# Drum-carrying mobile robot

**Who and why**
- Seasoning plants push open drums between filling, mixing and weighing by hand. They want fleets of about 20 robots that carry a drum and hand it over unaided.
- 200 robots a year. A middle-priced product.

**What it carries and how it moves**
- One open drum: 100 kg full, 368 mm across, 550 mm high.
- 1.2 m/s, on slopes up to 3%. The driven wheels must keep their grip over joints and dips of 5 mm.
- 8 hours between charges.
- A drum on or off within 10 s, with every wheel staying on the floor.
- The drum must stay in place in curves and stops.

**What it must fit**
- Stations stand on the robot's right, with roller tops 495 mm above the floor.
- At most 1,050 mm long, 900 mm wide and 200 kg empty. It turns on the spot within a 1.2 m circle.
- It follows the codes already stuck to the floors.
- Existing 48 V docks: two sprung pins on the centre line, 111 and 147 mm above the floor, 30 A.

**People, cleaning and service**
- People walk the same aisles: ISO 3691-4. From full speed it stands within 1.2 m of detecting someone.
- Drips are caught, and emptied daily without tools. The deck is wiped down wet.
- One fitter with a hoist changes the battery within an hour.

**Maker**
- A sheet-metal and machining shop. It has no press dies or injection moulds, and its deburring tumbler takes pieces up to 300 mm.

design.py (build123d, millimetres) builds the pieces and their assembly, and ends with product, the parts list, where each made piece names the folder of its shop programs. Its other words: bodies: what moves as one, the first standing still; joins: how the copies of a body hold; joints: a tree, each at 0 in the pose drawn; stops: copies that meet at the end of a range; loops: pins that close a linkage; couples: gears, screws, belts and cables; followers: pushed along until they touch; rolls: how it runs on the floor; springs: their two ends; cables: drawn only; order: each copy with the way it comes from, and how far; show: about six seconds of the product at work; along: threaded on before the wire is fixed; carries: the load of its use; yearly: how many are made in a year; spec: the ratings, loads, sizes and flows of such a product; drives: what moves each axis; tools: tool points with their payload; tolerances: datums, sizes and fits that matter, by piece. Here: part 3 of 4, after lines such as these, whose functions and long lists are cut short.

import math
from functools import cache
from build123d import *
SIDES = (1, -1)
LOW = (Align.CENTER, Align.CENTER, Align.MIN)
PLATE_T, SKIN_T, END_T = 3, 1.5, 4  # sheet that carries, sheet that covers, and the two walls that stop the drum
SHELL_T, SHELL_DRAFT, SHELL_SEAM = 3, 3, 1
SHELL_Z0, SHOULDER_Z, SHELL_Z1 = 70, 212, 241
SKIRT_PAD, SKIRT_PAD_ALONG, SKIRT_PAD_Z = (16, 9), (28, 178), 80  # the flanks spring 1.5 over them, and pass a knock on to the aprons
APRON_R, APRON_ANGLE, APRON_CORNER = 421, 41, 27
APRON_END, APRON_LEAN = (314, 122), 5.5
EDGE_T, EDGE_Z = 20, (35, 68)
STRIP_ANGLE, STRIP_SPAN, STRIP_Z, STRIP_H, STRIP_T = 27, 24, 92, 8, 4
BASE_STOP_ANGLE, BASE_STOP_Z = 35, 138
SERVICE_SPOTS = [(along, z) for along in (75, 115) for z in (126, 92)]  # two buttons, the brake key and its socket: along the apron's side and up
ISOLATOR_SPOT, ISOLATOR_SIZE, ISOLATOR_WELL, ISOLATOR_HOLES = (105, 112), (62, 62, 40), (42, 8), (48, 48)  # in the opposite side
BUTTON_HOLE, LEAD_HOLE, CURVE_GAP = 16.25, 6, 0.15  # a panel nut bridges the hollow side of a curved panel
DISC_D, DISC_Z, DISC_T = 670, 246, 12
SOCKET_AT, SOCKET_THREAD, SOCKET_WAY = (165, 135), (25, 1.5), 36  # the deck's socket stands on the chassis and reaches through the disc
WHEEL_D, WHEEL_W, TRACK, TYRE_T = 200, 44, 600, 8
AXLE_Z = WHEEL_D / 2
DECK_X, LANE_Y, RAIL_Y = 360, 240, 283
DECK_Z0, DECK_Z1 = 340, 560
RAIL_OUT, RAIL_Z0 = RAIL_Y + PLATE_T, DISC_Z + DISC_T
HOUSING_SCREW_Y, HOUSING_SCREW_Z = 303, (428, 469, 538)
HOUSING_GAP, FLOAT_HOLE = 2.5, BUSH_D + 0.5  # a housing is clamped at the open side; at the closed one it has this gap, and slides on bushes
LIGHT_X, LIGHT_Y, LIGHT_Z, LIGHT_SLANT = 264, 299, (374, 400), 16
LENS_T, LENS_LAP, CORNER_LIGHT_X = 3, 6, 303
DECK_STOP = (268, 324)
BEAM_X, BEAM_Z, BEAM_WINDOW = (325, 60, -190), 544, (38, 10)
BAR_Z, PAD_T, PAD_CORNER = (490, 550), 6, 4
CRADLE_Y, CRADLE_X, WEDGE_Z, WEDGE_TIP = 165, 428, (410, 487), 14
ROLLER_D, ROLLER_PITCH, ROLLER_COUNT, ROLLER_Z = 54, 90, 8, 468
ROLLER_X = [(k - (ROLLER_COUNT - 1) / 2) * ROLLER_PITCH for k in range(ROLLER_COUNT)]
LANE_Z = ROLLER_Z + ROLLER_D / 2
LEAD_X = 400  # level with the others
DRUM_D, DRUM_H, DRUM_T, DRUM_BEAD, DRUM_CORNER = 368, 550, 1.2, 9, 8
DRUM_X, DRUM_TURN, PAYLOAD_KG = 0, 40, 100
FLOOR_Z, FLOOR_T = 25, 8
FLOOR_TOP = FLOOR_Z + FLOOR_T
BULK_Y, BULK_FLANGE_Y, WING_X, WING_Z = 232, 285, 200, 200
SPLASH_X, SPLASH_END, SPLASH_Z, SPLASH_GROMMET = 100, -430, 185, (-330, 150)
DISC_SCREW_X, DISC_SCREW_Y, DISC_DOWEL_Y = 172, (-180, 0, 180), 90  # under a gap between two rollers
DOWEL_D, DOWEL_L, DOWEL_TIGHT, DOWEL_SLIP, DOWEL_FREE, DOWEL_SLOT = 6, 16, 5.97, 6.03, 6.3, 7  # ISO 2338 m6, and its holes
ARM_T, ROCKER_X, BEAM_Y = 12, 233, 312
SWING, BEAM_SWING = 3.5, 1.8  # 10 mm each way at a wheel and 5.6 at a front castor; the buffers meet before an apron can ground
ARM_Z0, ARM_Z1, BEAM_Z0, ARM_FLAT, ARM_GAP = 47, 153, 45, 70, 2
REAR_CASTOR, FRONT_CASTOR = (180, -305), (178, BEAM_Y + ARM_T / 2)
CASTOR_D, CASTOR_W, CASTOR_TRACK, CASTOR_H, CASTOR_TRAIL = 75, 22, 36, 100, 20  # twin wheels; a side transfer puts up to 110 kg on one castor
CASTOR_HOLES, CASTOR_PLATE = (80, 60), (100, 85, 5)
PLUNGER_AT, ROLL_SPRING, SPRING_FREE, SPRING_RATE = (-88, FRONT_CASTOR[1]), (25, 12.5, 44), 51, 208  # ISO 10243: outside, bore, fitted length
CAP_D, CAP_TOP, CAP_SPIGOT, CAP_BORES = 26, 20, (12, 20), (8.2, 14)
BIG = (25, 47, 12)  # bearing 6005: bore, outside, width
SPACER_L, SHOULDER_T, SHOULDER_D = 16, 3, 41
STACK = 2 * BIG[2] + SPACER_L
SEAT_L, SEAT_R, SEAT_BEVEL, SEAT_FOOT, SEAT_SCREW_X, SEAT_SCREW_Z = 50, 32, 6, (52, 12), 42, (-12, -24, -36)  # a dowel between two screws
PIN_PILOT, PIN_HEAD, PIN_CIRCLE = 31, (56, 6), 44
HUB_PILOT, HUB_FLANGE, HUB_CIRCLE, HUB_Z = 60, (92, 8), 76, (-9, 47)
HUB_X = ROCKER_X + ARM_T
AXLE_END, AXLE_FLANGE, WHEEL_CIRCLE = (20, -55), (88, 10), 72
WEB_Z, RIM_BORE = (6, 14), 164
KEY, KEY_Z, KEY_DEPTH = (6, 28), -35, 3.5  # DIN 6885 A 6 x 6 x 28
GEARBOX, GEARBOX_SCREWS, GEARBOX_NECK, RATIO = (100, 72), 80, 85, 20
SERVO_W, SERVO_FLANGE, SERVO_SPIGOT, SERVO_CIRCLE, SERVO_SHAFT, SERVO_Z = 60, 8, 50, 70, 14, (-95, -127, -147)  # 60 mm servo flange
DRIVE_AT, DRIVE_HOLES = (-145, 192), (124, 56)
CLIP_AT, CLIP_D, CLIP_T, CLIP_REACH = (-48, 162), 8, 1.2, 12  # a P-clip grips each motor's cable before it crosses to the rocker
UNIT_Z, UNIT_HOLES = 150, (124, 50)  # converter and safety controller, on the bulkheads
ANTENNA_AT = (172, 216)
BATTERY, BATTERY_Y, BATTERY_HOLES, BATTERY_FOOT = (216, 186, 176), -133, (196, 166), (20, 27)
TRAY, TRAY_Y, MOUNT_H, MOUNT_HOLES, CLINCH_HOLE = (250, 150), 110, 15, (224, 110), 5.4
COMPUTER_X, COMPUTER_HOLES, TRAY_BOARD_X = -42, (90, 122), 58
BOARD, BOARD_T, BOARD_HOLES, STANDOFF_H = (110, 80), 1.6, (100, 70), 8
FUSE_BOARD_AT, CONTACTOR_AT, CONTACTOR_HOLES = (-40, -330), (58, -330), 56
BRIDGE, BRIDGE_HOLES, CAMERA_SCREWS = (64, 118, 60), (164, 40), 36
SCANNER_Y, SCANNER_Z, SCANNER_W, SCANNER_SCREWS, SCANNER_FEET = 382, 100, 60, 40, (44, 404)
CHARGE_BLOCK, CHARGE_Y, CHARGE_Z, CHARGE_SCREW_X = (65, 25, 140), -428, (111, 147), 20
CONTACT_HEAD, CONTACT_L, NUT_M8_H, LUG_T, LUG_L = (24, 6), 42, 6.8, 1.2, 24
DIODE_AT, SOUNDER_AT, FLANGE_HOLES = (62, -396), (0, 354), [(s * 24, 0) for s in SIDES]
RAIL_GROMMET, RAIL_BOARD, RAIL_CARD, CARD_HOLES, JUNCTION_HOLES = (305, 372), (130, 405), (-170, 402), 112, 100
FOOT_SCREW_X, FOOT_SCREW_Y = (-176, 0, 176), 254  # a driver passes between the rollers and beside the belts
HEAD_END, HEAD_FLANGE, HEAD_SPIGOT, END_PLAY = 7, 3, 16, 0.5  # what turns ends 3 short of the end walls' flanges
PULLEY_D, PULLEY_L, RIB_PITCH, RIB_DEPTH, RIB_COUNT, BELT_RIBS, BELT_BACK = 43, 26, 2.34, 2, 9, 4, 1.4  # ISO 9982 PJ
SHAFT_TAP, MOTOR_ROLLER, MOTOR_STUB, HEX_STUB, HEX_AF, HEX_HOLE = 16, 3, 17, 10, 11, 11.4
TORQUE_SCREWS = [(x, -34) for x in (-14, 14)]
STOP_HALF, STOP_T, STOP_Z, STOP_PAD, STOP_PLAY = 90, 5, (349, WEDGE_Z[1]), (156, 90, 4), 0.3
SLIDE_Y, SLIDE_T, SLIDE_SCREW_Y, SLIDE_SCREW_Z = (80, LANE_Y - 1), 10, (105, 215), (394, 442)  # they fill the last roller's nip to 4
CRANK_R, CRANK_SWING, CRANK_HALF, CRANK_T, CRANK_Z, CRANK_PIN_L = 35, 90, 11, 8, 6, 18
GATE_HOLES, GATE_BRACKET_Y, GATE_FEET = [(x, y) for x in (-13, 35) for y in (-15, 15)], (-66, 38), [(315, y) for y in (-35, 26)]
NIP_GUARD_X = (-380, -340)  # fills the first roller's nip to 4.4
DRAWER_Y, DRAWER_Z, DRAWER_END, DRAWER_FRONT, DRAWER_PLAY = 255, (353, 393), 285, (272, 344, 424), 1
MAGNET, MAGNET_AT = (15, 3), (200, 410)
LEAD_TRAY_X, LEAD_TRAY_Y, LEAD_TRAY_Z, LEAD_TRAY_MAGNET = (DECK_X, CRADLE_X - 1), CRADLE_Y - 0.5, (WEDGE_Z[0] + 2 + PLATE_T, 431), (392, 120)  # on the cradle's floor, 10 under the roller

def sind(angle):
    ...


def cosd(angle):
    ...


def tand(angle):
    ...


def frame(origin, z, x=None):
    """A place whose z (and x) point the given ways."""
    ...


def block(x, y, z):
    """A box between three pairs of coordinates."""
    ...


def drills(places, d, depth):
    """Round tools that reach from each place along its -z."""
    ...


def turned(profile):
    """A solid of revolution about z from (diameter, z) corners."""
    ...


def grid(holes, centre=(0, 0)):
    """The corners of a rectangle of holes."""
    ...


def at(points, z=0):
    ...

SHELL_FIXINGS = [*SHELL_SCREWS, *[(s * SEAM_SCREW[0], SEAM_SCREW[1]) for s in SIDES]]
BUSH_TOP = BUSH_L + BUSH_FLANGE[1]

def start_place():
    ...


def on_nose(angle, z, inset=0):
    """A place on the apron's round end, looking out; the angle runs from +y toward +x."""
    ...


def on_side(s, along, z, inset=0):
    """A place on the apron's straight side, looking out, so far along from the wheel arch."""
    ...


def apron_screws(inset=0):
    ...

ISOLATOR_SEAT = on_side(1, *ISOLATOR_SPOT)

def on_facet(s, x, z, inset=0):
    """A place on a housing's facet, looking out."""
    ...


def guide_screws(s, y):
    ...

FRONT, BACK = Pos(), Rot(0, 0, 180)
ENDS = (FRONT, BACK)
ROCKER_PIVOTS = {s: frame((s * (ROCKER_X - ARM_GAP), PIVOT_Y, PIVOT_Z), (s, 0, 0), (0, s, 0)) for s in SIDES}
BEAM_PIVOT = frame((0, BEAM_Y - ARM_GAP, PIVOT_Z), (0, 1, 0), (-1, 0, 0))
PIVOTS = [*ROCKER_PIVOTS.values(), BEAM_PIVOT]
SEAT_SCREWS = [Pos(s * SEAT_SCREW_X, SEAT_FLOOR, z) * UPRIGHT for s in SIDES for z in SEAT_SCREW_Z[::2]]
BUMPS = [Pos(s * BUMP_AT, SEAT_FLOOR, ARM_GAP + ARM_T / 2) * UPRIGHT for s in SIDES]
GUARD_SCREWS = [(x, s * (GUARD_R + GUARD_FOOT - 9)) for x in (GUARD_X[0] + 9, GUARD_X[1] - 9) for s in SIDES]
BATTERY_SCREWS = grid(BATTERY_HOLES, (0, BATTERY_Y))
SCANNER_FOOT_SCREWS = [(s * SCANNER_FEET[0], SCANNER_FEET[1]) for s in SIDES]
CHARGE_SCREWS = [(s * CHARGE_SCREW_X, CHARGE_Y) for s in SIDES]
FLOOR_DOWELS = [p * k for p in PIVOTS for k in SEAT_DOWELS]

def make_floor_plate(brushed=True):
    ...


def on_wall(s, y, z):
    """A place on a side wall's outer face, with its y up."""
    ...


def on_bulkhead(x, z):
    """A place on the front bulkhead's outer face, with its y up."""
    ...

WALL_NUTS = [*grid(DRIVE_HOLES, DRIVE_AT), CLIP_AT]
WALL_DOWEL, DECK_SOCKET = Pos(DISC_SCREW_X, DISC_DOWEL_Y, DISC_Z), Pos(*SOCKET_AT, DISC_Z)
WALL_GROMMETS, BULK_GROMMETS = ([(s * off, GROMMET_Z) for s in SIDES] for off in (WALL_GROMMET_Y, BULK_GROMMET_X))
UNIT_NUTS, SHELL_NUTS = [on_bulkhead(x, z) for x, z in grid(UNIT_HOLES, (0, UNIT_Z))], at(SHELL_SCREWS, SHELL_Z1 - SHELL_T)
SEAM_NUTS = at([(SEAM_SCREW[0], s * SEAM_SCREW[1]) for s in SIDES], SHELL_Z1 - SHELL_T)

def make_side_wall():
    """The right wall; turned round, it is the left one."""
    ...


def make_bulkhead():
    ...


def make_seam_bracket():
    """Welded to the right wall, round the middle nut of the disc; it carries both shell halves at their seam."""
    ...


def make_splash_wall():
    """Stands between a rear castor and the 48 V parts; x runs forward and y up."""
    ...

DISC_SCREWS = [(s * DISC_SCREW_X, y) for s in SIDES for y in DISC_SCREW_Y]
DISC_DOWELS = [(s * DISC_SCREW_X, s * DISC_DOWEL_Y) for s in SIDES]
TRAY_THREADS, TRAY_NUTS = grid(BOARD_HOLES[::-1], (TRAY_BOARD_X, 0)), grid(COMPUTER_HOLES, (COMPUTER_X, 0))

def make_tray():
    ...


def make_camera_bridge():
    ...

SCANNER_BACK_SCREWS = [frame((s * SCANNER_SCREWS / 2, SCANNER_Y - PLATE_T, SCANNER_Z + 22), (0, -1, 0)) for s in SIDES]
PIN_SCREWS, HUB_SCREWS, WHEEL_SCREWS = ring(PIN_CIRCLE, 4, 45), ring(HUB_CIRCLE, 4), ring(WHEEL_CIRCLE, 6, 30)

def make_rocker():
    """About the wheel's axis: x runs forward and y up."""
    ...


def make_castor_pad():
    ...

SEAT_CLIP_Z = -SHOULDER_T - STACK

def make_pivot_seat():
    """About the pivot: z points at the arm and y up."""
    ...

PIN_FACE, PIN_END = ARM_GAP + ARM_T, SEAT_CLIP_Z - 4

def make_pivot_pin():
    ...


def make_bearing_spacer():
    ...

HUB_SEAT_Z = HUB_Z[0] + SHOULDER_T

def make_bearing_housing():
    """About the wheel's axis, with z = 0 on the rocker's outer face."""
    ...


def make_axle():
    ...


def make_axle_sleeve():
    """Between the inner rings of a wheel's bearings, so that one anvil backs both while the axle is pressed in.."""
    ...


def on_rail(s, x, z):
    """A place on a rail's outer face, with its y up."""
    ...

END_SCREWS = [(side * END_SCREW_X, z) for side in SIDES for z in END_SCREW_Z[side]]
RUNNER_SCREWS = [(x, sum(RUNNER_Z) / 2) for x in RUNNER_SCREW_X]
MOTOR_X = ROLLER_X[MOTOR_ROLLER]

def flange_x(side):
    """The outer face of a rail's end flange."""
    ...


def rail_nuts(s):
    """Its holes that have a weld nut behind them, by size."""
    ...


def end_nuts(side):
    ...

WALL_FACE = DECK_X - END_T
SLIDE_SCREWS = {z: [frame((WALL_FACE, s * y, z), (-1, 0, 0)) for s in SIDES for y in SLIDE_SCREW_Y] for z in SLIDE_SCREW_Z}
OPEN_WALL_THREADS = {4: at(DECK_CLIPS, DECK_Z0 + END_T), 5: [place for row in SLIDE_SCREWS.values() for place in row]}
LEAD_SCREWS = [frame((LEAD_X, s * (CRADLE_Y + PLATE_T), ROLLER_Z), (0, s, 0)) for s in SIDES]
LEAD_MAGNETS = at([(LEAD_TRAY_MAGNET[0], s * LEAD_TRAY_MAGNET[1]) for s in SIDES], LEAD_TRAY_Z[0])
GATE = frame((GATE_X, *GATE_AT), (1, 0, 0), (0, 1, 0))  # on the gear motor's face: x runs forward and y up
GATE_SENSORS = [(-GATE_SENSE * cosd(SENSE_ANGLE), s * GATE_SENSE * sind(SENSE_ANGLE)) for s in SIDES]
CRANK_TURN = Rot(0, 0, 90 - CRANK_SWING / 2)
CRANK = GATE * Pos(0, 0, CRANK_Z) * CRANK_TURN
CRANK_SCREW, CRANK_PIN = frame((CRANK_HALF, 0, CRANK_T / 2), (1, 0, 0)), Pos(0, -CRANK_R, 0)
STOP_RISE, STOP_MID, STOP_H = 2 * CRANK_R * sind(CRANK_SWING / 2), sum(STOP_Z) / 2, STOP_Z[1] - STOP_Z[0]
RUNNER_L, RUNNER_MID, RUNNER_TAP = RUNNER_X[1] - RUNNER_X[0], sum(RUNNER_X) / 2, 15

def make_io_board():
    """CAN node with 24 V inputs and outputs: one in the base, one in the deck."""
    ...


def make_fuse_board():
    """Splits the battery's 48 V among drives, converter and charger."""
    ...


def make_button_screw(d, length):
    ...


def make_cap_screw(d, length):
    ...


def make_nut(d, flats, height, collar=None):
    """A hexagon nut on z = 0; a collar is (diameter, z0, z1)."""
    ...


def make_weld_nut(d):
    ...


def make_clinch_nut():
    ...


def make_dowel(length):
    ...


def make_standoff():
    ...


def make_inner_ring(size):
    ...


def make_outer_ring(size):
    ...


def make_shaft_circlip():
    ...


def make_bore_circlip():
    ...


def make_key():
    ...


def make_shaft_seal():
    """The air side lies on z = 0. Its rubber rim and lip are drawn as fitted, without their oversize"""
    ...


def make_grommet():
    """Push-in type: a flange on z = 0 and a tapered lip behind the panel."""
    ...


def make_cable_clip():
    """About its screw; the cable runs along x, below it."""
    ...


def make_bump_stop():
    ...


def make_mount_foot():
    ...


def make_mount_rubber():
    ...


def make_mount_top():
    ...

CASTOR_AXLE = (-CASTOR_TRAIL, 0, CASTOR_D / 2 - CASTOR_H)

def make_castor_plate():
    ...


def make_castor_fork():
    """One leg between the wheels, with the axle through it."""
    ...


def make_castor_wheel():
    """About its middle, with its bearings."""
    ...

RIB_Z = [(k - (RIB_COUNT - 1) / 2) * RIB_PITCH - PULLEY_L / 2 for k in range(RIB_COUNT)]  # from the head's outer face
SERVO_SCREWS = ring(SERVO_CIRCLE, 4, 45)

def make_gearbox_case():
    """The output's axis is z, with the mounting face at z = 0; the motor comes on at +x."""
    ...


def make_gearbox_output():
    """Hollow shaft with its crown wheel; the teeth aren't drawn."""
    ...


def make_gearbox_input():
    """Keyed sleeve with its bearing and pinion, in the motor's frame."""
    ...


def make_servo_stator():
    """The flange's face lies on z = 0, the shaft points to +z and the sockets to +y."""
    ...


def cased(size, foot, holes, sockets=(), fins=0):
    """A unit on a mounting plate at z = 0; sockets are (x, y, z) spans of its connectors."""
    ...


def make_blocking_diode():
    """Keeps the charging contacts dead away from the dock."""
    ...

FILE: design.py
@cache
def make_servo_drive():
    return cased((110, 68, 30), (DRIVE_HOLES[0] + 12, 68), grid(DRIVE_HOLES), [((-46, -8), (-50, -34), (6, 24)), ((8, 46), (-50, -34), (6, 24)), ((-20, 20), (34, 42), (8, 22)), ((-57, 57), (-4, 22), (6, 17))], fins=7)


@cache
def make_converter():
    return cased((110, 62, 30), (UNIT_HOLES[0] + 12, 62), grid(UNIT_HOLES), [((-26, 26), (-41, -31), (8, 26))], fins=6)


@cache
def make_safety_controller():
    return cased((110, 62, 44), (UNIT_HOLES[0] + 12, 62), grid(UNIT_HOLES), [((-50, 50), (s * 31, s * 41), (14, 40)) for s in SIDES])


@cache
def make_computer():
    return cased((106, 110, 44), (106, COMPUTER_HOLES[1] + 12), grid(COMPUTER_HOLES), [((-59, -53), (y - 9, y + 9), (14, 30)) for y in (-36, -12, 12, 36)], fins=11)


@cache
def make_contactor():
    return cased((44, 44, 52), (30, CONTACTOR_HOLES + 12), [(0, s * CONTACTOR_HOLES / 2) for s in SIDES], [((s * 6, s * 18), (-7, 7), (52, 62)) for s in SIDES])


@cache
def make_roller_card():
    return cased((100, 48, 24), (CARD_HOLES + 12, 48), [(s * CARD_HOLES / 2, 0) for s in SIDES], [((x - 12, x + 12), (24, 31), (6, 18)) for x in (-32, 0, 32)])


@cache
def make_junction_box():
    return cased((88, 30, 18), (JUNCTION_HOLES + 12, 30), [(s * JUNCTION_HOLES / 2, 0) for s in SIDES], [((x - 5, x + 5), (-5, 5), (18, 26)) for x in range(-36, 37, 12)])


@cache
def make_camera():
    """Hangs from z = 0, with its lens in a ring light."""
    with BuildPart() as camera:
        with BuildSketch():
            RectangleRounded(50, 50, 4)
        extrude(amount=-36)
        add(turned([(0, -36), (30, -36), (30, -52), (66, -52), (66, -66), (34, -66), (28, -58), (0, -56)]))
        add(drills(at(grid((CAMERA_SCREWS, CAMERA_SCREWS))), 4, 7), mode=Mode.SUBTRACT)
    return camera.part


SCANNER_THREADS = [Pos(0, PLATE_T - SCANNER_Y, -SCANNER_Z) * p for p in SCANNER_BACK_SCREWS]


@cache
def make_scanner():
    """Stands on z = 0 with its back on y = 0."""
    with BuildPart() as scanner:
        with BuildSketch():
            with Locations((0, SCANNER_W / 2)):
                RectangleRounded(SCANNER_W, SCANNER_W, 5)
        extrude(amount=48)
        with Locations((0, SCANNER_W / 2, 48)):
            add(turned([(0, 0), (56, 0), (56, 4), (46, 4), (52, 28), (56, 28), (56, 36), (50, 39), (0, 39)]))
        add(drills(SCANNER_THREADS, 4, 7), mode=Mode.SUBTRACT)
    return scanner.part


@cache
def make_antenna():
    return turned([(0, -12), (6, -12), (6, 0), (12, 0), (12, 14), (9, 16), (8, 88), (5, 90), (0, 90)])


@cache
def make_stop_body():
    """Yellow collar, M16 x 1 barrel and contact block; the panel's face lies on z = 0."""
    return turned([(0, -26), (15, -26), (15, -12), (16, -12), (16, 0), (33, 0), (33, 1.5), (30, 3), (12.2, 3), (12.2, -8), (0, -8)])


@cache
def make_stop_head():
    return turned([(0, -3), (12, -3), (12, 7), (28, 7), (29, 8), (29, 12), (26, 15), (16, 16.5), (0, 17)])


@cache
def make_push_button():
    return turned([(0, -24), (14, -24), (14, -12), (16, -12), (16, 0), (19, 0), (19, 1), (17, 2), (13, 2), (13, 1.5), (12, 1.5), (12, 2.5), (0, 2.5)])


@cache
def make_brake_key():
    """With its key drawn out."""
    with BuildPart() as switch:
        add(turned([(0, -24), (14, -24), (14, -12), (16, -12), (16, 0), (19, 0), (19, 2), (17, 3), (0, 3)]))
        add(block((-1, 1), (-4, 4), (-8, 3)), mode=Mode.SUBTRACT)
    return switch.part


ISOLATOR_THREADS, ISOLATOR_GLANDS = at(grid(ISOLATOR_HOLES)), [(s * 15, ISOLATOR_SIZE[1] / 2, -ISOLATOR_SIZE[2] / 2) for s in SIDES]


@cache
def make_isolator_body():
    """Its face lies on z = 0, behind the panel, with a well for the knob."""
    with BuildPart() as body:
        with BuildSketch():
            RectangleRounded(*ISOLATOR_SIZE[:2], 5)
        extrude(amount=-ISOLATOR_SIZE[2])
        with Locations(*[frame(spot, (0, 1, 0)) for spot in ISOLATOR_GLANDS]):
            Cylinder(9, 10, align=LOW)
        add(drills([Pos()], *ISOLATOR_WELL) + drills([Pos()], 8.1, 30) + drills(ISOLATOR_THREADS, 4, 8), mode=Mode.SUBTRACT)
    return body.part


@cache
def make_isolator_knob():
    """So low that the shell slides off over it."""
    d, floor = ISOLATOR_WELL[0] - 2, 0.1 - ISOLATOR_WELL[1]
    with BuildPart() as knob:
        add(turned([(0, -28), (8, -28), (8, floor), (d, floor), (d, floor + 3), (0, floor + 3)]))
        with BuildSketch(Plane.XY.offset(floor)):
            SlotOverall(d - 2, 10, rotation=90)
        extrude(amount=18)
    return knob.part


@cache
def make_service_socket():
    """With its cap on."""
    return turned([(0, -24), (12, -24), (12, -12), (16, -12), (16, 0), (19, 0), (19, 1.5), (15, 1.5), (15, 3), (0, 3)])


COUPLING, PLUG_GLAND_Z = (23, 14, 26), 42  # M23 x 1, from and to above the socket's panel


@cache
def make_deck_socket():
    """The panel's face lies on z = 0, and the leads leave its back shell sideways."""
    d, (thread, _, top) = SOCKET_THREAD[0], COUPLING
    return turned([(0, -36), (22, -36), (22, -12), (d, -12), (d, 0), (30, 0), (30, 3), (thread, 3), (thread, top), (0, top)])


@cache
def make_deck_plug():
    """About its socket's origin, with the gland toward +x."""
    thread, low, top = COUPLING
    with BuildPart() as elbow:
        add(turned([(thread, low), (28, low), (28, top + 4), (24, top + 4), (24, PLUG_GLAND_Z + 12), (0, PLUG_GLAND_Z + 12), (0, top), (thread, top)]))
        with Locations(frame((0, 0, PLUG_GLAND_Z), (1, 0, 0))):
            Cylinder(10, 48, align=LOW)
    return elbow.part


@cache
def make_barrel_sensor(d, ahead, behind, nose):
    """A threaded barrel whose face stands so far ahead of the panel's back, at z = 0; its lead leaves at +z."""
    return turned([(0, -ahead), (d - 2, -ahead), (d - 2, nose - ahead), (d, nose - ahead), (d, behind), (d - 3, behind), (d - 3, behind + 5), (0, behind + 5)])


@cache
def make_corner_light():
    with BuildPart() as light:
        Box(60, 20, 5, align=LOW)
    return light.part


# ---------------------------------------------------------------- assembly, in the order of the work

PLACES, BODIES, JOINS, JOINTS, COUPLES, LOOPS, STOPS = {}, {"chassis": []}, [], [], [], [], []
UP, DOWN, OVER = (0, 0, 1), (0, 0, -1), Rot(180, 0, 0)
HAND = {1: "right", -1: "left"}

def point(place):
    return [round(v, 3) + 0 for v in place.position]


def axis(place):
    return [round(v, 6) + 0 for v in Plane(place).z_dir]


def fit(name, *places, body="chassis"):
    """Adds copies of a piece to a body and returns their names."""
    first = len(PLACES.setdefault(name, []))
    PLACES[name] += places
    copies = [f"{name}-{k + 1}" for k in range(first, first + len(places))]
    BODIES.setdefault(body, []).extend(copies)
    return copies


def last(name):
    return f"{name}-{len(PLACES[name])}"


def put(copies, way=UP, travel=300):
    return {"put": copies, "from": list(way), "travel": travel}


def add_on(name, *places, way=UP, travel=300, body="chassis", join=None):
    """One step; join is (kind, the copies that it is joined to)."""
    copies = fit(name, *places, body=body)
    JOINS.extend([copy, host, join[0]] for copy in copies for host in (join or ())[1:])
    return put(copies, way, travel)


def drive_in(name, places, travel=40, body="chassis", join=None):
    """Screws, nuts and the like come along their own axis: one step for each direction."""
    ways = {}
    for place in places:
        ways.setdefault(tuple(axis(place)), []).append(place)
    return [add_on(name, *alike, way=way, travel=travel, body=body, join=join) for way, alike in ways.items()]


def unit(name, steps, *path):
    """Built on the bench, then fitted; path leads from its place outward."""
    return [{"group": name, "steps": steps}, {"put": [f"@{name}"], "path": [list(move) for move in path]}]


def hinge(name, on, place, **words):
    JOINTS.append({"name": name, "type": "hinge", "on": on, "moves": name, "at": point(place), "axis": axis(place), **words})


def lifted(places, z):
    return [place * Pos(0, 0, z) for place in places]


def bearing(place, way, shaft, bore):
    """Both rings in one step, on the bodies shaft and bore."""
    return put(fit("Inner ring 6005", place, body=shaft) + fit("Outer ring 6005", place, body=bore), way, 70)


def bearing_pair(seat, shaft, bore, pressed=False):
    """Two 6005 with their spacer and circlip, in a bore that opens along the z of seat."""
    way = axis(seat)
    spacer, body = ("Axle sleeve", shaft) if pressed else ("Bearing spacer", bore)
    return [
        bearing(seat, way, shaft, bore),
        add_on(spacer, seat * Pos(0, 0, BIG[2]), way=way, travel=60, body=body),
        bearing(seat * Pos(0, 0, BIG[2] + SPACER_L), way, shaft, bore),
        add_on("Bore circlip", seat * Pos(0, 0, STACK), way=way, travel=30, body=bore),
    ]


def under(places, t):
    """The same holes, seen from the far side of a sheet t thick."""
    return [place * OVER for place in lifted(places, -t)]


def weld_nuts(d, places, host, t=PLATE_T, metal="Steel"):
    return drive_in(f"{metal} weld nut M{d}", under(places, t), 10, join=("weld", host))


def panel_nut(place, t):
    return add_on("Panel nut", place * Pos(0, 0, -t) * OVER, way=axis(place * OVER), travel=40)


def stop_button(place, t):
    """A latching mushroom button in a panel t thick."""
    name = f"stop button {len(PLACES.get('Stop body', [])) + 1}"
    pair = fit("Stop body", place) + fit("Stop head", place, body=name)
    JOINTS.append({"name": name, "type": "slide", "on": "chassis", "moves": name, "at": point(place), "axis": axis(place), "range": [-4, 0], "holds_by": pair})
    return [put(pair, axis(place), 40), panel_nut(place, t)]


def in_panel(name, place, t):
    return [add_on(name, place, way=axis(place), travel=40), panel_nut(place, t)]


def board_on(name, place):
    corners = [place * p for p in at(grid(BOARD_HOLES))]
    return [*drive_in("Standoff", corners), add_on(name, place * Pos(0, 0, STANDOFF_H), way=axis(place), travel=40), *drive_in("Button screw M3x6", lifted(corners, STANDOFF_H + BOARD_T))]


def device(name, place, holes, travel=30):
    """A bought unit, screwed down through its flange."""
    return [add_on(name, place, way=axis(place), travel=travel), *drive_in("Button screw M4x10", [place * p for p in at(holes, PLATE_T)])]


def chassis():
    """MIG welded on a jig; the weld nuts are projection welded."""
    steps = [add_on("Floor plate", Pos())]
    for s, end in zip(SIDES, ENDS):
        wall = [add_on("Side wall", end, join=("weld", "Floor plate-1"))]
        wall += weld_nuts(8, [end * Pos(DISC_SCREW_X, y, DISC_Z) for y in DISC_SCREW_Y], last("Side wall")) + weld_nuts(4, [on_wall(s, *spot) for spot in WALL_NUTS], last("Side wall"))
        wall += [add_on("Seam bracket", end, way=DOWN, travel=30, join=("weld", last("Side wall"))), *weld_nuts(5, [end * p for p in SEAM_NUTS], last("Seam bracket"))]
        steps += unit(f"{HAND[s]} wall", wall, (0, 0, 300))
    for end, which, holes in zip(ENDS, ("front", "rear"), (under(UNIT_NUTS, PLATE_T), UNIT_NUTS)):
        wall = [add_on("Bulkhead", end, join=("weld", "Floor plate-1", "Side wall-1", "Side wall-2"))]
        wall += weld_nuts(4, [end * p for p in holes], last("Bulkhead")) + weld_nuts(5, [end * p for p in SHELL_NUTS], last("Bulkhead"))
        steps += unit(f"{which} bulkhead", wall, (0, 0, 300))
    splash = [frame((s * (SPLASH_X + PLATE_T / 2) - PLATE_T / 2, 0, 0), (1, 0, 0), (0, 1, 0)) for s in SIDES]
    steps += [add_on("Splash wall", *splash, way=(0, -1, 0), travel=220, join=("weld", "Floor plate-1", "Bulkhead-2"))]
    steps += drive_in("Dowel", lifted(FLOOR_DOWELS, -FLOOR_T), join=("press", "Floor plate-1"))
    steps += drive_in("Bump stop", [p * k for p in PIVOTS for k in BUMPS])
    for k, (s, end) in enumerate(zip(SIDES, ENDS), 1):
        steps += drive_in("Grommet", [end * on_wall(1, *g) for g in WALL_GROMMETS], join=("snap", f"Side wall-{k}"))
        steps += drive_in("Grommet", [end * on_bulkhead(*g) for g in BULK_GROMMETS], join=("snap", f"Bulkhead-{k}"))
        steps += drive_in("Grommet", [frame((s * (SPLASH_X + PLATE_T), *SPLASH_GROMMET), (s, 0, 0))], join=("snap", f"Splash wall-{k}"))
    return steps + drive_in("Deck socket", [DECK_SOCKET], 60) + drive_in("Socket nut", under([DECK_SOCKET], PLATE_T))


TRAY_AT = Pos(0, TRAY_Y, FLOOR_TOP + MOUNT_H)
COMPUTER, BASE_IO = TRAY_AT * Pos(COMPUTER_X, 0, PLATE_T), TRAY_AT * Pos(TRAY_BOARD_X, 0, PLATE_T) * Rot(0, 0, 90)
CONTROLLER, CONVERTER = frame((0, BULK_Y, UNIT_Z), (0, -1, 0), (1, 0, 0)), BACK * on_bulkhead(0, UNIT_Z)
SERVO_DRIVES, CLIPS = ({s: on_wall(s, *spot) for s in SIDES} for spot in (DRIVE_AT, CLIP_AT))
PACK, FUSES, CONTACTOR, DIODE, SOUNDER = at(((0, BATTERY_Y), FUSE_BOARD_AT, CONTACTOR_AT, DIODE_AT, SOUNDER_AT), FLOOR_TOP)
CAMERA = Pos(0, 0, FLOOR_TOP + BRIDGE[1] - PLATE_T)


def electrics():
    steps = [put([*fit("Mount foot", p), *fit("Mount rubber", p), *fit("Mount top", p)], UP, 30) for p in at(grid(MOUNT_HOLES, (0, TRAY_Y)), FLOOR_TOP)]
    nuts = drive_in("Clinch nut", [TRAY_AT * p * OVER for p in at(TRAY_NUTS)], 10, join=("press", "Tray-1"))
    steps += unit("tray", [add_on("Tray", TRAY_AT), *nuts, *device("Computer", COMPUTER, grid(COMPUTER_HOLES), 60), *board_on("IO board", BASE_IO)], (0, 0, 300))
    steps += drive_in("Lock nut M4", [TRAY_AT * p for p in at(grid(MOUNT_HOLES), PLATE_T)])
    steps += device("Safety controller", CONTROLLER, grid(UNIT_HOLES))
    bridge = [add_on("Camera bridge", Pos(0, 0, FLOOR_TOP)), add_on("Camera", CAMERA, way=(0, 1, 0), travel=80)]
    bridge += drive_in("Button screw M4x8", [CAMERA * p for p in at(grid((CAMERA_SCREWS, CAMERA_SCREWS)), PLATE_T)])
    steps += unit("camera", bridge, (0, 0, 300)) + drive_in("Button screw M4x8", at(grid(BRIDGE_HOLES), FLOOR_TOP + PLATE_T))
    for place in SERVO_DRIVES.values():
        steps += device("Servo drive", place, grid(DRIVE_HOLES))
    steps += drive_in("Cable clip", CLIPS.values()) + drive_in("Button screw M4x10", lifted(CLIPS.values(), 2 * CLIP_T))
    steps += device("Converter", CONVERTER, grid(UNIT_HOLES)) + board_on("Fuse board", FUSES)
    steps += device("Blocking diode", DIODE, FLANGE_HOLES)
    return steps + device("Contactor", CONTACTOR, [(0, s * CONTACTOR_HOLES / 2) for s in SIDES])


def battery():
    """Lowered in by its handle and plugged in from above, before the deck goes on."""
    return [add_on("Battery", PACK), *drive_in("Cap screw M6x35", at(BATTERY_SCREWS, FLOOR_TOP + BATTERY_FOOT[1]), 250)]


def castor(name, on, centre):
    """Screwed up against its pad; the fork trails toward the tail."""
    plate = Pos(*centre, CASTOR_H)
    fork = plate * Rot(0, 0, 90)
    parts = fit("Castor plate", plate, body=on) + fit("Castor fork", fork, body=f"{name} swivel")
    hinge(f"{name} swivel", on, plate)
    for s in SIDES:
        wheel, hub = f"{name} castor {HAND[s]}", frame((fork * Pos(CASTOR_AXLE)).position + (s * CASTOR_TRACK / 2, 0, 0), (-1, 0, 0))
        parts += fit("Castor wheel", hub, body=wheel)
        hinge(wheel, f"{name} swivel", hub)
    return [put(parts, DOWN, 40), *drive_in("Button screw M8x16", [plate * p * OVER for p in at(grid(CASTOR_HOLES), -CASTOR_PLATE[2])], body=on)]


def pivot(name, place, arm_copy, bumps, swing):
    """The pin is screwed to the arm; the seat, with its bearings, is pushed on and held by a circlip."""
    inward = axis(place * OVER)
    steps = [add_on("Pivot pin", place, way=axis(place), travel=80, body=name), *drive_in("Cap screw M6x16", [place * p for p in at(PIN_SCREWS, PIN_FACE + PIN_HEAD[1])], body=name)]
    steps += unit(f"{name} seat", [add_on("Pivot seat", place), *bearing_pair(place * Pos(0, 0, -SHOULDER_T) * OVER, name, "chassis")], [70 * v for v in inward])
    hinge(name, "chassis", place, range=[-swing, swing], holds_by="load")  # the floor under its wheels sets it
    STOPS.extend({"joint": name, "at": -s * swing, "between": [arm_copy, f"Bump stop-{k}"]} for s, k in zip(SIDES, bumps))
    return steps + [add_on("Shaft circlip", place * Pos(0, 0, SEAT_CLIP_Z) * OVER, way=inward, travel=30, body=name)]


def seat_screws(place):
    return drive_in("Cap screw M8x20", [place * Pos(0, SEAT_FOOT[1], 0) * k for k in SEAT_SCREWS], 250)


MOTORS = {s: frame((s * (ROCKER_X - GEARBOX[1] / 2), GEARBOX_NECK, AXLE_Z), (0, -1, 0), (1, 0, 0)) for s in SIDES}


def drive_unit(s):
    rocker, wheel, rotor = (f"{HAND[s]} {part}" for part in ("rocker", "wheel", "rotor"))
    out, inward, hub = (s, 0, 0), (-s, 0, 0), frame((s * HUB_X, 0, AXLE_Z), (s, 0, 0), (0, s, 0))
    face, centre, motor = hub * Pos(0, 0, -ARM_T), (s * REAR_CASTOR[0], REAR_CASTOR[1]), MOTORS[s]
    steps = [add_on("Rocker", frame((s * ROCKER_X + min(s, 0) * ARM_T, 0, AXLE_Z), (1, 0, 0), (0, 1, 0)), body=rocker)]
    steps += [add_on("Castor pad", Pos(*centre, CASTOR_H) * Rot(0, 0, 90 - 90 * s), way=DOWN, travel=100, body=rocker, join=("weld", last("Rocker")))]
    steps += pivot(rocker, ROCKER_PIVOTS[s], last("Rocker"), (2 - s, 3 - s), SWING) + castor(f"{HAND[s]} rear", rocker, centre)
    housing = [add_on("Bearing housing", hub, body=rocker), *bearing_pair(hub * Pos(0, 0, HUB_SEAT_Z), wheel, rocker, pressed=True)]
    housing += [add_on("Shaft seal", hub * Pos(0, 0, HUB_Z[1] - 1) * OVER, way=out, travel=30, body=rocker, join=("press", last("Bearing housing")))]
    steps += unit(f"{wheel} housing", housing, (s * 40, 0, 0)) + drive_in("Cap screw M6x16", [hub * p for p in at(HUB_SCREWS, HUB_FLANGE[1])], body=rocker)
    steps += [
        add_on("Axle", hub, way=out, travel=140, body=wheel, join=("press", *[c for c in BODIES[wheel] if c.startswith("Inner ring")])),
        add_on("Shaft circlip", hub * Pos(0, 0, HUB_SEAT_Z) * OVER, way=inward, travel=70, body=wheel),
        add_on("Key", hub * frame((0, AXLE_END[0] / 2 - KEY_DEPTH, KEY_Z), (0, 1, 0), (0, 0, 1)), travel=70, body=wheel),
        put(fit("Gearbox case", frame(face.position, out, (0, 1, 0)), body=rocker) + fit("Gearbox output", face, body=wheel) + fit("Gearbox input", motor, body=rotor), inward, 80),
        *drive_in("Cap screw M8x25", [hub * p for p in at(grid((GEARBOX_SCREWS, GEARBOX_SCREWS)))], body=rocker),
        put([*[c for part in ("stator", "brake", "encoder") for c in fit(f"Servo {part}", motor, body=rocker)], *fit("Servo rotor", motor, body=rotor)], (0, 1, 0), 60),
        *drive_in("Cap screw M5x16", [motor * p * OVER for p in at(SERVO_SCREWS, -SERVO_FLANGE)], body=rocker),
    ]
    tread = hub * Pos(0, 0, TRACK / 2 - HUB_X)
    steps += unit(wheel, [add_on("Wheel rim", tread, body=wheel), add_on("Tyre", tread, way=out, travel=60, body=wheel, join=("overmould", last("Wheel rim")))], (s * 80, 0, 0))
    steps += drive_in("Wheel screw", [tread * p for p in at(WHEEL_SCREWS, WEB_Z[1])], body=wheel)
    hinge(wheel, rocker, frame(hub.position, (-1, 0, 0)))
    hinge(rotor, rocker, motor)
    COUPLES.append({"follows": rotor, "drive": wheel, "ratio": s * RATIO, "between": [last("Gearbox input"), last("Gearbox output")], "unit": True})
    return unit(rocker, steps, (0, 0, 40), (s * 250, 0, 0)) + seat_screws(ROCKER_PIVOTS[s])


PLUNGER = Pos(*PLUNGER_AT, FLOOR_TOP)
SPRING_CAP = PLUNGER * Pos(0, 0, ROLL_SPRING[2])


def plunger():
    """The shoulder screw finds its thread while the spring is still free, and draws it down to its fitted length."""
    stroke = (CAP_TOP / 2 - PLUNGER_AT[0]) * tand(BEAM_SWING)
    JOINTS.append({"name": "plunger", "type": "slide", "on": "chassis", "moves": "plunger", "at": point(SPRING_CAP), "axis": list(UP), "range": [-round(stroke + 0.1, 1), 0]})
    return [add_on("Roll spring", PLUNGER), add_on("Spring cap", SPRING_CAP, body="plunger"), add_on("Shoulder screw", PLUNGER)]


def castor_beam():
    steps = [add_on("Castor beam", BEAM_PIVOT * Pos(0, 0, ARM_GAP), body="beam")]
    steps += [add_on("Castor pad", *[Pos(s * FRONT_CASTOR[0], FRONT_CASTOR[1], CASTOR_H) * Rot(0, 0, 90 + 90 * s) for s in SIDES], way=DOWN, travel=100, body="beam", join=("weld", "Castor beam-1"))]
    steps += pivot("beam", BEAM_PIVOT, "Castor beam-1", (5, 6), BEAM_SWING)
    for s in SIDES:
        steps += castor(f"{HAND[s]} front", "beam", (s * FRONT_CASTOR[0], FRONT_CASTOR[1]))
    return unit("beam", steps, (0, 0, 40), (0, 250, 0)) + seat_screws(BEAM_PIVOT)


SCANNER, CHARGER = Pos(0, SCANNER_Y, SCANNER_Z), Pos(0, CHARGE_Y, FLOOR_TOP)
CONTACTS = [frame((0, CHARGE_Y - CHARGE_BLOCK[1] / 2, z), (0, -1, 0)) for z in CHARGE_Z]
LUGS = [frame(p.position + (0, CHARGE_BLOCK[1] + NUT_M8_H, 0), (0, 1, 0), (k, 0, 0)) for p, k in zip(CONTACTS, (-1, 1))]  # minus below, plus above
ANTENNAS = [end * on_bulkhead(*ANTENNA_AT) for end in ENDS]


def fittings():
    steps = [add_on("Dust guard", *ENDS), *drive_in("Button screw M4x8", [end * p for end in ENDS for p in at(GUARD_SCREWS, FLOOR_TOP + SKIN_T)])]
    steps += device("Sounder", SOUNDER, FLANGE_HOLES)
    steps += unit("scanner", [add_on("Scanner bracket", Pos()), add_on("Scanner", SCANNER, way=(0, 1, 0), travel=60), *drive_in("Button screw M4x8", SCANNER_BACK_SCREWS)], (0, 0, 250))
    steps += drive_in("Button screw M5x10", at(SCANNER_FOOT_SCREWS, FLOOR_TOP + PLATE_T))
    charger = [add_on("Charging block", CHARGER), *drive_in("Charging contact", CONTACTS, 60), *drive_in("Nut M8", under(CONTACTS, CHARGE_BLOCK[1]))]
    charger += drive_in("Cable lug", LUGS) + drive_in("Nut M8", lifted(LUGS, LUG_T))  # each lug is clamped between two nuts, not against the plastic
    steps += unit("charger", charger, (0, 0, 250)) + drive_in("Button screw M6x25", [p * OVER for p in at(CHARGE_SCREWS, FLOOR_Z)])
    return steps + drive_in("Antenna", ANTENNAS) + drive_in("Lock nut M6", under(ANTENNAS, PLATE_T), 20)


BASE_STOPS = [end * on_nose(BASE_STOP_ANGLE, BASE_STOP_Z) for end in ENDS]
SERVICE = [BACK * on_side(-1, along, z) for along, z in SERVICE_SPOTS]
START, ISOLATOR = BACK * start_place(), BACK * ISOLATOR_SEAT * Pos(0, 0, -PLATE_T)


def contact_edge(end, s, glued):
    """Three lengths and two corners on an apron, in one chain: the lead is plugged into one free end, and the only 8k2 resistor into the other."""
    middle = end * Pos(0, 0, sum(EDGE_Z) / 2)
    steps = [add_on("Safety edge", middle, way=(0, s, 0), travel=60, join=glued)]
    for name, outward in (("Side edge", APRON_LEAN), ("Edge corner", (APRON_LEAN + 90 - APRON_ANGLE) / 2)):
        steps += [add_on(name, middle * Rot(0, 90 - 90 * k, 0), way=(s * k * round(cosd(outward), 3), s * round(sind(outward), 3), 0), travel=60, join=glued) for k in SIDES]
    return steps


def isolator():
    pair = fit("Isolator body", ISOLATOR) + fit("Isolator knob", ISOLATOR, body="isolator")
    hinge("isolator", "chassis", ISOLATOR, range=[0, 90], holds_by=pair)
    return [put(pair, axis(ISOLATOR * OVER), 40), *drive_in("Button screw M4x10", [ISOLATOR * p for p in lifted(ISOLATOR_THREADS, PLATE_T)])]


def covers():
    steps = []
    for end, which, s, stop in zip(ENDS, ("Front", "Rear"), SIDES, BASE_STOPS):
        glued = ("glue", f"{which} apron-1")
        carrier = [add_on(f"{which} apron", end), *contact_edge(end, s, glued)]
        carrier += drive_in("Light strip", [end * on_nose(k * STRIP_ANGLE, STRIP_Z) for k in SIDES], join=glued) + stop_button(stop, PLATE_T + CURVE_GAP)
        for name, place in zip(("Push button", "Push button", "Brake key", "Service socket"), SERVICE * (s < 0)):
            carrier += in_panel(name, place, PLATE_T)
        carrier += isolator() if s < 0 else []
        carrier += drive_in("Skirt pad", [end * on_side(k, along, SKIRT_PAD_Z) for k in SIDES for along in SKIRT_PAD_ALONG], join=glued)
        steps += unit(f"{which.lower()} apron", carrier, (0, s * 400, 0)) + drive_in("Button screw M4x8", [end * p for p in apron_screws()])
    steps += [add_on("Front shell", FRONT, way=(0, 1, 0), travel=480)]  # both halves slide on, and so come off with the deck in place
    steps += unit("rear shell", [add_on("Rear shell", BACK), *in_panel("Push button", START, SHELL_T + CURVE_GAP)], (0, -480, 0))
    seats = [end * p for end in ENDS for p in at(SHELL_FIXINGS, SHELL_Z1 - SHELL_T)]
    return steps + drive_in("Rubber washer", lifted(seats, SHELL_T)) + drive_in("Cover bush", seats) + drive_in("Button screw M5x14", lifted(seats, BUSH_TOP))


ROLLERS = [frame((x, 0, ROLLER_Z), (0, 1, 0), (1, 0, 0)) for x in ROLLER_X]
MOTOR_JOINT = f"roller {MOTOR_ROLLER + 1}"
DECK_IO, CARD, JUNCTION = on_rail(1, *RAIL_BOARD), on_rail(1, *RAIL_CARD), on_rail(-1, *RAIL_BOARD)


def roller(name, shaft, tube, place, way, travel):
    hinge(name, "chassis", place)
    return put(fit(shaft, place) + fit(tube, place, body=name), way, travel)


def roller_bed():
    """The rollers go into the front rail and rest on a comb; the endless belts then go over their free ends, the inner row first."""
    steps, tubes, belts = [], [], {}
    for k, place in enumerate(ROLLERS):
        shaft, tube = ("Motor roller core", "Motor roller tube") if k == MOTOR_ROLLER else ("Roller shaft", "Roller tube")
        steps += [roller(f"roller {k + 1}", shaft, tube, place, (0, -1, 0), 40)]
        tubes += [last(tube)]
    plate = on_rail(1, MOTOR_X, ROLLER_Z)
    steps += drive_in("Torque plate", [plate]) + drive_in("Button screw M5x10", [plate * p for p in at(TORQUE_SCREWS, PLATE_T)]) + drive_in("Nut M12x1", lifted([plate], PLATE_T))
    for first in sorted(range(ROLLER_COUNT - 1), key=lambda k: k % 2):
        ribs = RIB_Z[-BELT_RIBS:] if first % 2 else RIB_Z[:BELT_RIBS]
        steps += [add_on("Belt", ROLLERS[first] * Pos(0, 0, HEAD_END - RAIL_Y - sum(ribs) / BELT_RIBS), way=(0, -1, 0), travel=60)]
        belts[first] = last("Belt")
    for k in sorted(set(range(ROLLER_COUNT)) - {MOTOR_ROLLER}, key=lambda k: abs(k - MOTOR_ROLLER)):
        near = k + (1 if k < MOTOR_ROLLER else -1)
        COUPLES.append({"follows": f"roller {k + 1}", "drive": f"roller {near + 1}", "between": [tubes[k], tubes[near]], "belt": belts[min(k, near)]})
    return steps


def footed_rail(s, name):
    steps = [add_on(name, Pos()), *[step for d, places in rail_nuts(s).items() for step in weld_nuts(d, places, f"{name}-1", metal="Stainless")]]
    if s > 0:
        steps += drive_in("Drip hood", [DECK_IO], join=("weld", f"{name}-1"))
    return unit(name.lower(), steps, (0, 100 * s, 0)) + drive_in("Button screw M8x16", at([(x, s * FOOT_SCREW_Y) for x in FOOT_SCREW_X], RAIL_Z0 + PLATE_T))


def deck_frame():
    steps = [add_on("Disc", Pos(0, 0, DISC_Z)), *drive_in("Dowel", at(DISC_DOWELS, RAIL_Z0 - DOWEL_L), join=("press", "Disc-1"))]
    steps += [add_on("Foam ring", Pos(0, 0, DISC_Z), way=DOWN, travel=30, join=("glue", "Disc-1"))]
    steps += footed_rail(1, "Front rail") + roller_bed() + footed_rail(-1, "Rear rail")
    for s, end, which in zip(SIDES, ENDS, ("Front", "Rear")):
        steps += [add_on("Runner", Pos(RUNNER_MID, s * RAIL_Y, 0) * end, way=(0, -s, 0), travel=60), *drive_in("Cap screw M5x16", [on_rail(s, x, z) for x, z in RUNNER_SCREWS])]
        steps += drive_in("Grommet", [on_rail(s, *RAIL_GROMMET)], join=("snap", f"{which} rail-1"))
    return steps


END_SENSORS = [GATE * p * OVER for p in at(GATE_SENSORS)]
WALL_CLIPS = [place * Rot(0, 0, -90) for place in OPEN_WALL_THREADS[4]]


def gate_drive():
    steps = [add_on("Gate bracket", Pos()), *weld_nuts(5, [p * OVER for p in at(GATE_FEET, DECK_Z0 + END_T)], "Gate bracket-1", metal="Stainless")]
    steps += drive_in("End sensor", END_SENSORS) + drive_in("Nut M8x1", END_SENSORS)
    steps += [put(fit("Gate gearbox", GATE) + fit("Gate shaft", GATE * CRANK_TURN, body="load stop"), (-1, 0, 0), 60)]
    steps += drive_in("Button screw M4x8", [GATE * p for p in at(GATE_HOLES, PLATE_T)])
    crank = [add_on("Crank", CRANK, body="load stop"), *drive_in("Crank pin", [CRANK * CRANK_PIN], body="load stop", join=("press", "Crank-1"))]
    steps += unit("crank", crank, (40, 0, 0)) + drive_in("Set screw", [CRANK * CRANK_SCREW], 20, body="load stop")
    hinge("load stop", "chassis", GATE, range=[0, CRANK_SWING])
    return unit("gate drive", steps, (-60, 0, 0)) + drive_in("Button screw M5x12", [p * OVER for p in at(GATE_FEET, DECK_Z0)])


def load_stop():
    inward, (lower, upper) = (-1, 0, 0), SLIDE_SCREWS.values()
    plate = frame((WALL_FACE - STOP_PLAY - STOP_T, 0, STOP_MID), (1, 0, 0), (0, 1, 0))
    pad = plate * Pos(0, (STOP_H - STOP_PAD[1]) / 2, 0) * OVER
    steps = unit("stop plate", [add_on("Stop plate", plate, body="stop plate"), *drive_in("Stop pad", [pad], body="stop plate", join=("glue", "Stop plate-1"))], (-60, 0, 0))
    steps += drive_in("Stop slide", [frame((WALL_FACE, 0, STOP_MID), inward, (0, s, 0)) for s in SIDES], 60) + drive_in("Button screw M5x14", lifted(lower, SLIDE_T))
    steps += gate_drive() + drive_in("Cable clip", WALL_CLIPS) + drive_in("Button screw M4x8", lifted(WALL_CLIPS, 2 * CLIP_T))
    JOINTS.append({"name": "stop plate", "type": "slide", "on": "chassis", "moves": "stop plate", "at": point(plate), "axis": list(UP), "range": [0, round(STOP_RISE, 1)]})
    LOOPS.append({"between": ["stop plate", "load stop"], "type": "slot", "at": point(CRANK * CRANK_PIN * Pos(0, 0, CRANK_PIN_L - 2)), "axis": axis(GATE), "along": [0, 1, 0]})
    return steps + [add_on("Drip sheet", Pos(), way=inward, travel=100), *drive_in("Button screw M5x16", lifted(upper, SLIDE_T + SKIN_T))]


def end_walls():
    """The cradle is TIG welded to the open wall, and the nip guard to the closed one."""
    side = [add_on("Open wall", Pos()), add_on("Cradle", Pos(), way=(1, 0, 0), travel=60, join=("weld", "Open wall-1"))]
    side += weld_nuts(6, end_nuts(1), "Open wall-1", END_T, "Stainless") + load_stop()
    side += [roller("lead roller", "Lead shaft", "Lead tube", frame((LEAD_X, 0, ROLLER_Z), (0, 1, 0), (1, 0, 0)), (1, 0, 0), 80), *drive_in("Button screw M8x16", LEAD_SCREWS)]
    inner = frame((END_T - DECK_X, 0, sum(BAR_Z) / 2), (1, 0, 0), (0, 1, 0))
    closed = [add_on("Closed wall", Pos()), add_on("Nip guard", Pos(sum(NIP_GUARD_X) / 2, 0, BAR_Z[0] - PLATE_T), way=(1, 0, 0), travel=60, join=("weld", "Closed wall-1"))]
    closed += weld_nuts(6, end_nuts(-1), "Closed wall-1", END_T, "Stainless") + drive_in("Back pad", [inner], join=("glue", "Closed wall-1"))
    closed += drive_in("Magnet", [frame((-DECK_X, s * MAGNET_AT[0], MAGNET_AT[1]), (1, 0, 0)) for s in SIDES], join=("glue", "Closed wall-1"))
    side += drive_in("Magnet", [place * OVER for place in LEAD_MAGNETS], join=("glue", "Cradle-1"))  # from below, flush with the cradle's floor
    steps = unit("open wall", side, (150, 0, 0)) + unit("closed wall", closed, (-100, 0, 0))
    return steps + drive_in("Cap screw M6x16", [on_rail(s, x, z) for s in SIDES for x, z in END_SCREWS])


BEAMS = {s: [on_rail(s, x, BEAM_Z) for x in BEAM_X] for s in SIDES}
DECK_STOPS = [end * Pos(*DECK_STOP, DECK_Z1) for end in ENDS]
CORNER_LIGHTS = {s: {k: end * on_facet(k * s, CORNER_LIGHT_X, sum(LIGHT_Z) / 2, SKIN_T + LENS_T) * OVER for k in SIDES} for s, end in zip(SIDES, ENDS)}


def housing(s, end, stop):
    """Wall, lid and floor are TIG welded, ground flush and brushed."""
    name = "Housing wall" if s > 0 else "Rear housing wall"
    steps, wall = [add_on(name, end)], last(name)
    steps += [add_on("Housing lid", end * Pos(0, 0, DECK_Z1 - SKIN_T), travel=30, join=("weld", wall)), add_on("Housing floor", end * Pos(0, 0, DECK_Z0), way=DOWN, travel=30, join=("weld", wall))]
    for k, lens in zip(SIDES, ("Blue lens", "Clear lens")):
        steps += [add_on(lens, end * Pos(0, 0, sum(LIGHT_Z) / 2) * Rot(0, 90 - 90 * k * s, 0), way=(0, -s, 0), travel=130, join=("glue", wall))]
        steps += drive_in("Corner light", [CORNER_LIGHTS[s][k]], join=("glue", last(lens)))
    return unit(f"housing {len(PLACES['Housing lid'])}", steps + stop_button(stop, SKIN_T), (HOUSING_GAP / 2, 0, 0), (0, s * 150, 0))


def deck_covers():
    steps = board_on("IO board", DECK_IO) + device("Roller card", CARD, [(s * CARD_HOLES / 2, 0) for s in SIDES]) + device("Junction box", JUNCTION, [(s * JUNCTION_HOLES / 2, 0) for s in SIDES])
    for s, which, sensor in zip(SIDES, ("Front", "Rear"), ("Beam receiver", "Beam sender")):
        steps += drive_in(sensor, BEAMS[s], 70) + drive_in("Nut M12x1", BEAMS[s])
        guide = [add_on(f"{which} guide", Pos()), *weld_nuts(4, guide_screws(s, RAIL_Y), f"{which} guide-1", SKIN_T, "Stainless")]
        steps += unit(f"{which.lower()} guide", guide, (0, 0, 150)) + drive_in("Button screw M4x8", guide_screws(s, RAIL_OUT))
    return steps

def housings():
    """Go on once the deck stands on the base, since they cover its lifting ears."""
    steps = [step for s, end, stop in zip(SIDES, ENDS, DECK_STOPS) for step in housing(s, end, stop)]
    steps += [add_on("Wedge cover", *[Pos(0, 0, sum(WEDGE_Z) / 2) * turn for turn in (Pos(), OVER)], way=(1, 0, 0), travel=100)]
    spots = [(s * HOUSING_SCREW_Y, z) for s in SIDES for z in HOUSING_SCREW_Z]
    clamped = [frame((DECK_X + SKIN_T * (z < WEDGE_Z[1]), y, z), (1, 0, 0)) for y, z in spots]
    bushes = [frame((flange_x(-1), y, z), (-1, 0, 0)) for y, z in spots]
    return steps + drive_in("Button screw M5x10", clamped) + drive_in("Cover bush", bushes) + drive_in("Button screw M5x14", lifted(bushes, BUSH_TOP))


def deck():
    """Built, wired and tried on the bench. It is hoisted by the rails' ears; with the drawer out, a driver reaches its screws between the rollers."""
    steps = unit("deck", deck_frame() + end_walls() + deck_covers(), (0, 0, 300)) + drive_in("Cap screw M8x25", at(DISC_SCREWS, RAIL_Z0))
    return steps + [{"put": fit("Deck plug", DECK_SOCKET), "path": [[0, 0, 20], [300, 0, 0]]}]


def drawer_and_drum():
    """The drawer's front is spot welded to the pan."""
    pull, back = DECK_X + DRAWER_END, END_T + PAD_T + DRUM_D / 2 - DECK_X - DRUM_X
    pan = [add_on("Drawer pan", Pos(), body="drawer"), add_on("Drawer front", Pos(), way=(-1, 0, 0), travel=30, body="drawer", join=("weld", "Drawer pan-1"))]
    JOINTS.append({"name": "drawer", "type": "slide", "on": "chassis", "moves": "drawer", "at": [0, 0, DRAWER_Z[0]], "axis": [-1, 0, 0], "range": [0, pull], "comes_out": True, "holds_by": ["Drawer front-1", "Magnet-1"]})
    JOINTS.append({"name": "lead tray", "type": "slide", "on": "chassis", "moves": "lead tray", "at": [DECK_X, 0, LEAD_TRAY_Z[0]], "axis": [1, 0, 0], "range": [0, LEAD_TRAY_X[1] - LEAD_TRAY_X[0]], "comes_out": True, "holds_by": ["Lead tray-1", "Magnet-3"]})
    JOINTS.append({"name": "drum", "type": "slide", "on": "chassis", "moves": "drum", "at": [DRUM_X, 0, LANE_Z], "axis": [1, 0, 0], "range": [back, CRADLE_X + DRUM_D / 2], "loose": True})
    STOPS.extend([{"joint": "drawer", "at": 0, "between": ["Drawer front-1", "Closed wall-1"]}, {"joint": "lead tray", "at": 0, "between": ["Lead tray-1", "Open wall-1"]}, {"joint": "drum", "at": back, "between": ["Drum-1", "Back pad-1"]}])
    return unit("drawer", pan, (-pull - 20, 0, 0)) + [add_on("Lead tray", Pos(), way=(1, 0, 0), travel=100, body="lead tray"), add_on("Drum", Pos(DRUM_X, 0, LANE_Z) * Rot(0, 0, DRUM_TURN), travel=100, body="drum")]


ORDER = chassis() + electrics() + drive_unit(1) + drive_unit(-1) + plunger() + castor_beam() + fittings() + covers() + battery() + deck() + housings() + drawer_and_drum()


if __name__ == "__main__":
    assembly = Compound(children=[
        *[place * make_floor_plate() for place in PLACES["Floor plate"]],  # Floor plate
        *[place * make_side_wall() for place in PLACES["Side wall"]],  # Side wall
        *[place * make_weld_nut(8) for place in PLACES["Steel weld nut M8"]],  # Steel weld nut M8
        *[place * make_weld_nut(4) for place in PLACES["Steel weld nut M4"]],  # Steel weld nut M4
        *[place * make_seam_bracket() for place in PLACES["Seam bracket"]],  # Seam bracket
        *[place * make_bulkhead() for place in PLACES["Bulkhead"]],  # Bulkhead
        *[place * make_weld_nut(5) for place in PLACES["Steel weld nut M5"]],  # Steel weld nut M5
        *[place * make_splash_wall() for place in PLACES["Splash wall"]],  # Splash wall
        *[place * make_dowel(DOWEL_L) for place in PLACES["Dowel"]],  # Dowel
        *[place * make_bump_stop() for place in PLACES["Bump stop"]],  # Bump stop
        *[place * make_grommet() for place in PLACES["Grommet"]],  # Grommet
        *[place * make_deck_socket() for place in PLACES["Deck socket"]],  # Deck socket
        *[place * make_nut(SOCKET_THREAD[0], 30, 4) for place in PLACES["Socket nut"]],  # Socket nut
        *[place * make_mount_foot() for place in PLACES["Mount foot"]],  # Mount foot
        *[place * make_mount_rubber() for place in PLACES["Mount rubber"]],  # Mount rubber
        *[place * make_mount_top() for place in PLACES["Mount top"]],  # Mount top
        *[place * make_clinch_nut() for place in PLACES["Clinch nut"]],  # Clinch nut
        *[place * make_tray() for place in PLACES["Tray"]],  # Tray
        *[place * make_computer() for place in PLACES["Computer"]],  # Computer
        *[place * make_button_screw(4, 10) for place in PLACES["Button screw M4x10"]],  # Button screw M4x10
        *[place * make_standoff() for place in PLACES["Standoff"]],  # Standoff
        *[place * make_io_board() for place in PLACES["IO board"]],  # IO board
        *[place * make_button_screw(3, 6) for place in PLACES["Button screw M3x6"]],  # Button screw M3x6
        *[place * make_nut(4, 7, 3.2, (6.6, 3.2, 5)) for place in PLACES["Lock nut M4"]],  # Lock nut M4
        *[place * make_safety_controller() for place in PLACES["Safety controller"]],  # Safety controller
        *[place * make_camera_bridge() for place in PLACES["Camera bridge"]],  # Camera bridge
        *[place * make_camera() for place in PLACES["Camera"]],  # Camera
        *[place * make_button_screw(4, 8) for place in PLACES["Button screw M4x8"]],  # Button screw M4x8
        *[place * make_servo_drive() for place in PLACES["Servo drive"]],  # Servo drive
        *[place * make_cable_clip() for place in PLACES["Cable clip"]],  # Cable clip
        *[place * make_converter() for place in PLACES["Converter"]],  # Converter
        *[place * make_fuse_board() for place in PLACES["Fuse board"]],  # Fuse board
        *[place * make_blocking_diode() for place in PLACES["Blocking diode"]],  # Blocking diode
        *[place * make_contactor() for place in PLACES["Contactor"]],  # Contactor
        *[place * make_rocker() for place in PLACES["Rocker"]],  # Rocker
        *[place * make_castor_pad() for place in PLACES["Castor pad"]],  # Castor pad
        *[place * make_pivot_pin() for place in PLACES["Pivot pin"]],  # Pivot pin
        *[place * make_cap_screw(6, 16) for place in PLACES["Cap screw M6x16"]],  # Cap screw M6x16
        *[place * make_pivot_seat() for place in PLACES["Pivot seat"]],  # Pivot seat
        *[place * make_inner_ring(BIG) for place in PLACES["Inner ring 6005"]],  # Inner ring 6005
        *[place * make_outer_ring(BIG) for place in PLACES["Outer ring 6005"]],  # Outer ring 6005
        *[place * make_bearing_spacer() for place in PLACES["Bearing spacer"]],  # Bearing spacer
        *[place * make_bore_circlip() for place in PLACES["Bore circlip"]],  # Bore circlip
        *[place * make_shaft_circlip() for place in PLACES["Shaft circlip"]],  # Shaft circlip
        *[place * make_castor_plate() for place in PLACES["Castor plate"]],  # Castor plate
        *[place * make_castor_fork() for place in PLACES["Castor fork"]],  # Castor fork
        *[place * make_castor_wheel() for place in PLACES["Castor wheel"]],  # Castor wheel
        *[place * make_bearing_housing() for place in PLACES["Bearing housing"]],  # Bearing housing
        *[place * make_shaft_seal() for place in PLACES["Shaft seal"]],  # Shaft seal
        *[place * make_axle() for place in PLACES["Axle"]],  # Axle
        *[place * make_axle_sleeve() for place in PLACES["Axle sleeve"]],  # Axle sleeve
        *[place * make_key() for place in PLACES["Key"]],  # Key
        *[place * make_gearbox_case() for place in PLACES["Gearbox case"]],  # Gearbox case
        *[place * make_gearbox_output() for place in PLACES["Gearbox output"]],  # Gearbox output
        *[place * make_gearbox_input() for place in PLACES["Gearbox input"]],  # Gearbox input
        *[place * make_cap_screw(8, 25) for place in PLACES["Cap screw M8x25"]],  # Cap screw M8x25
        *[place * make_servo_stator() for place in PLACES["Servo stator"]],  # Servo stator
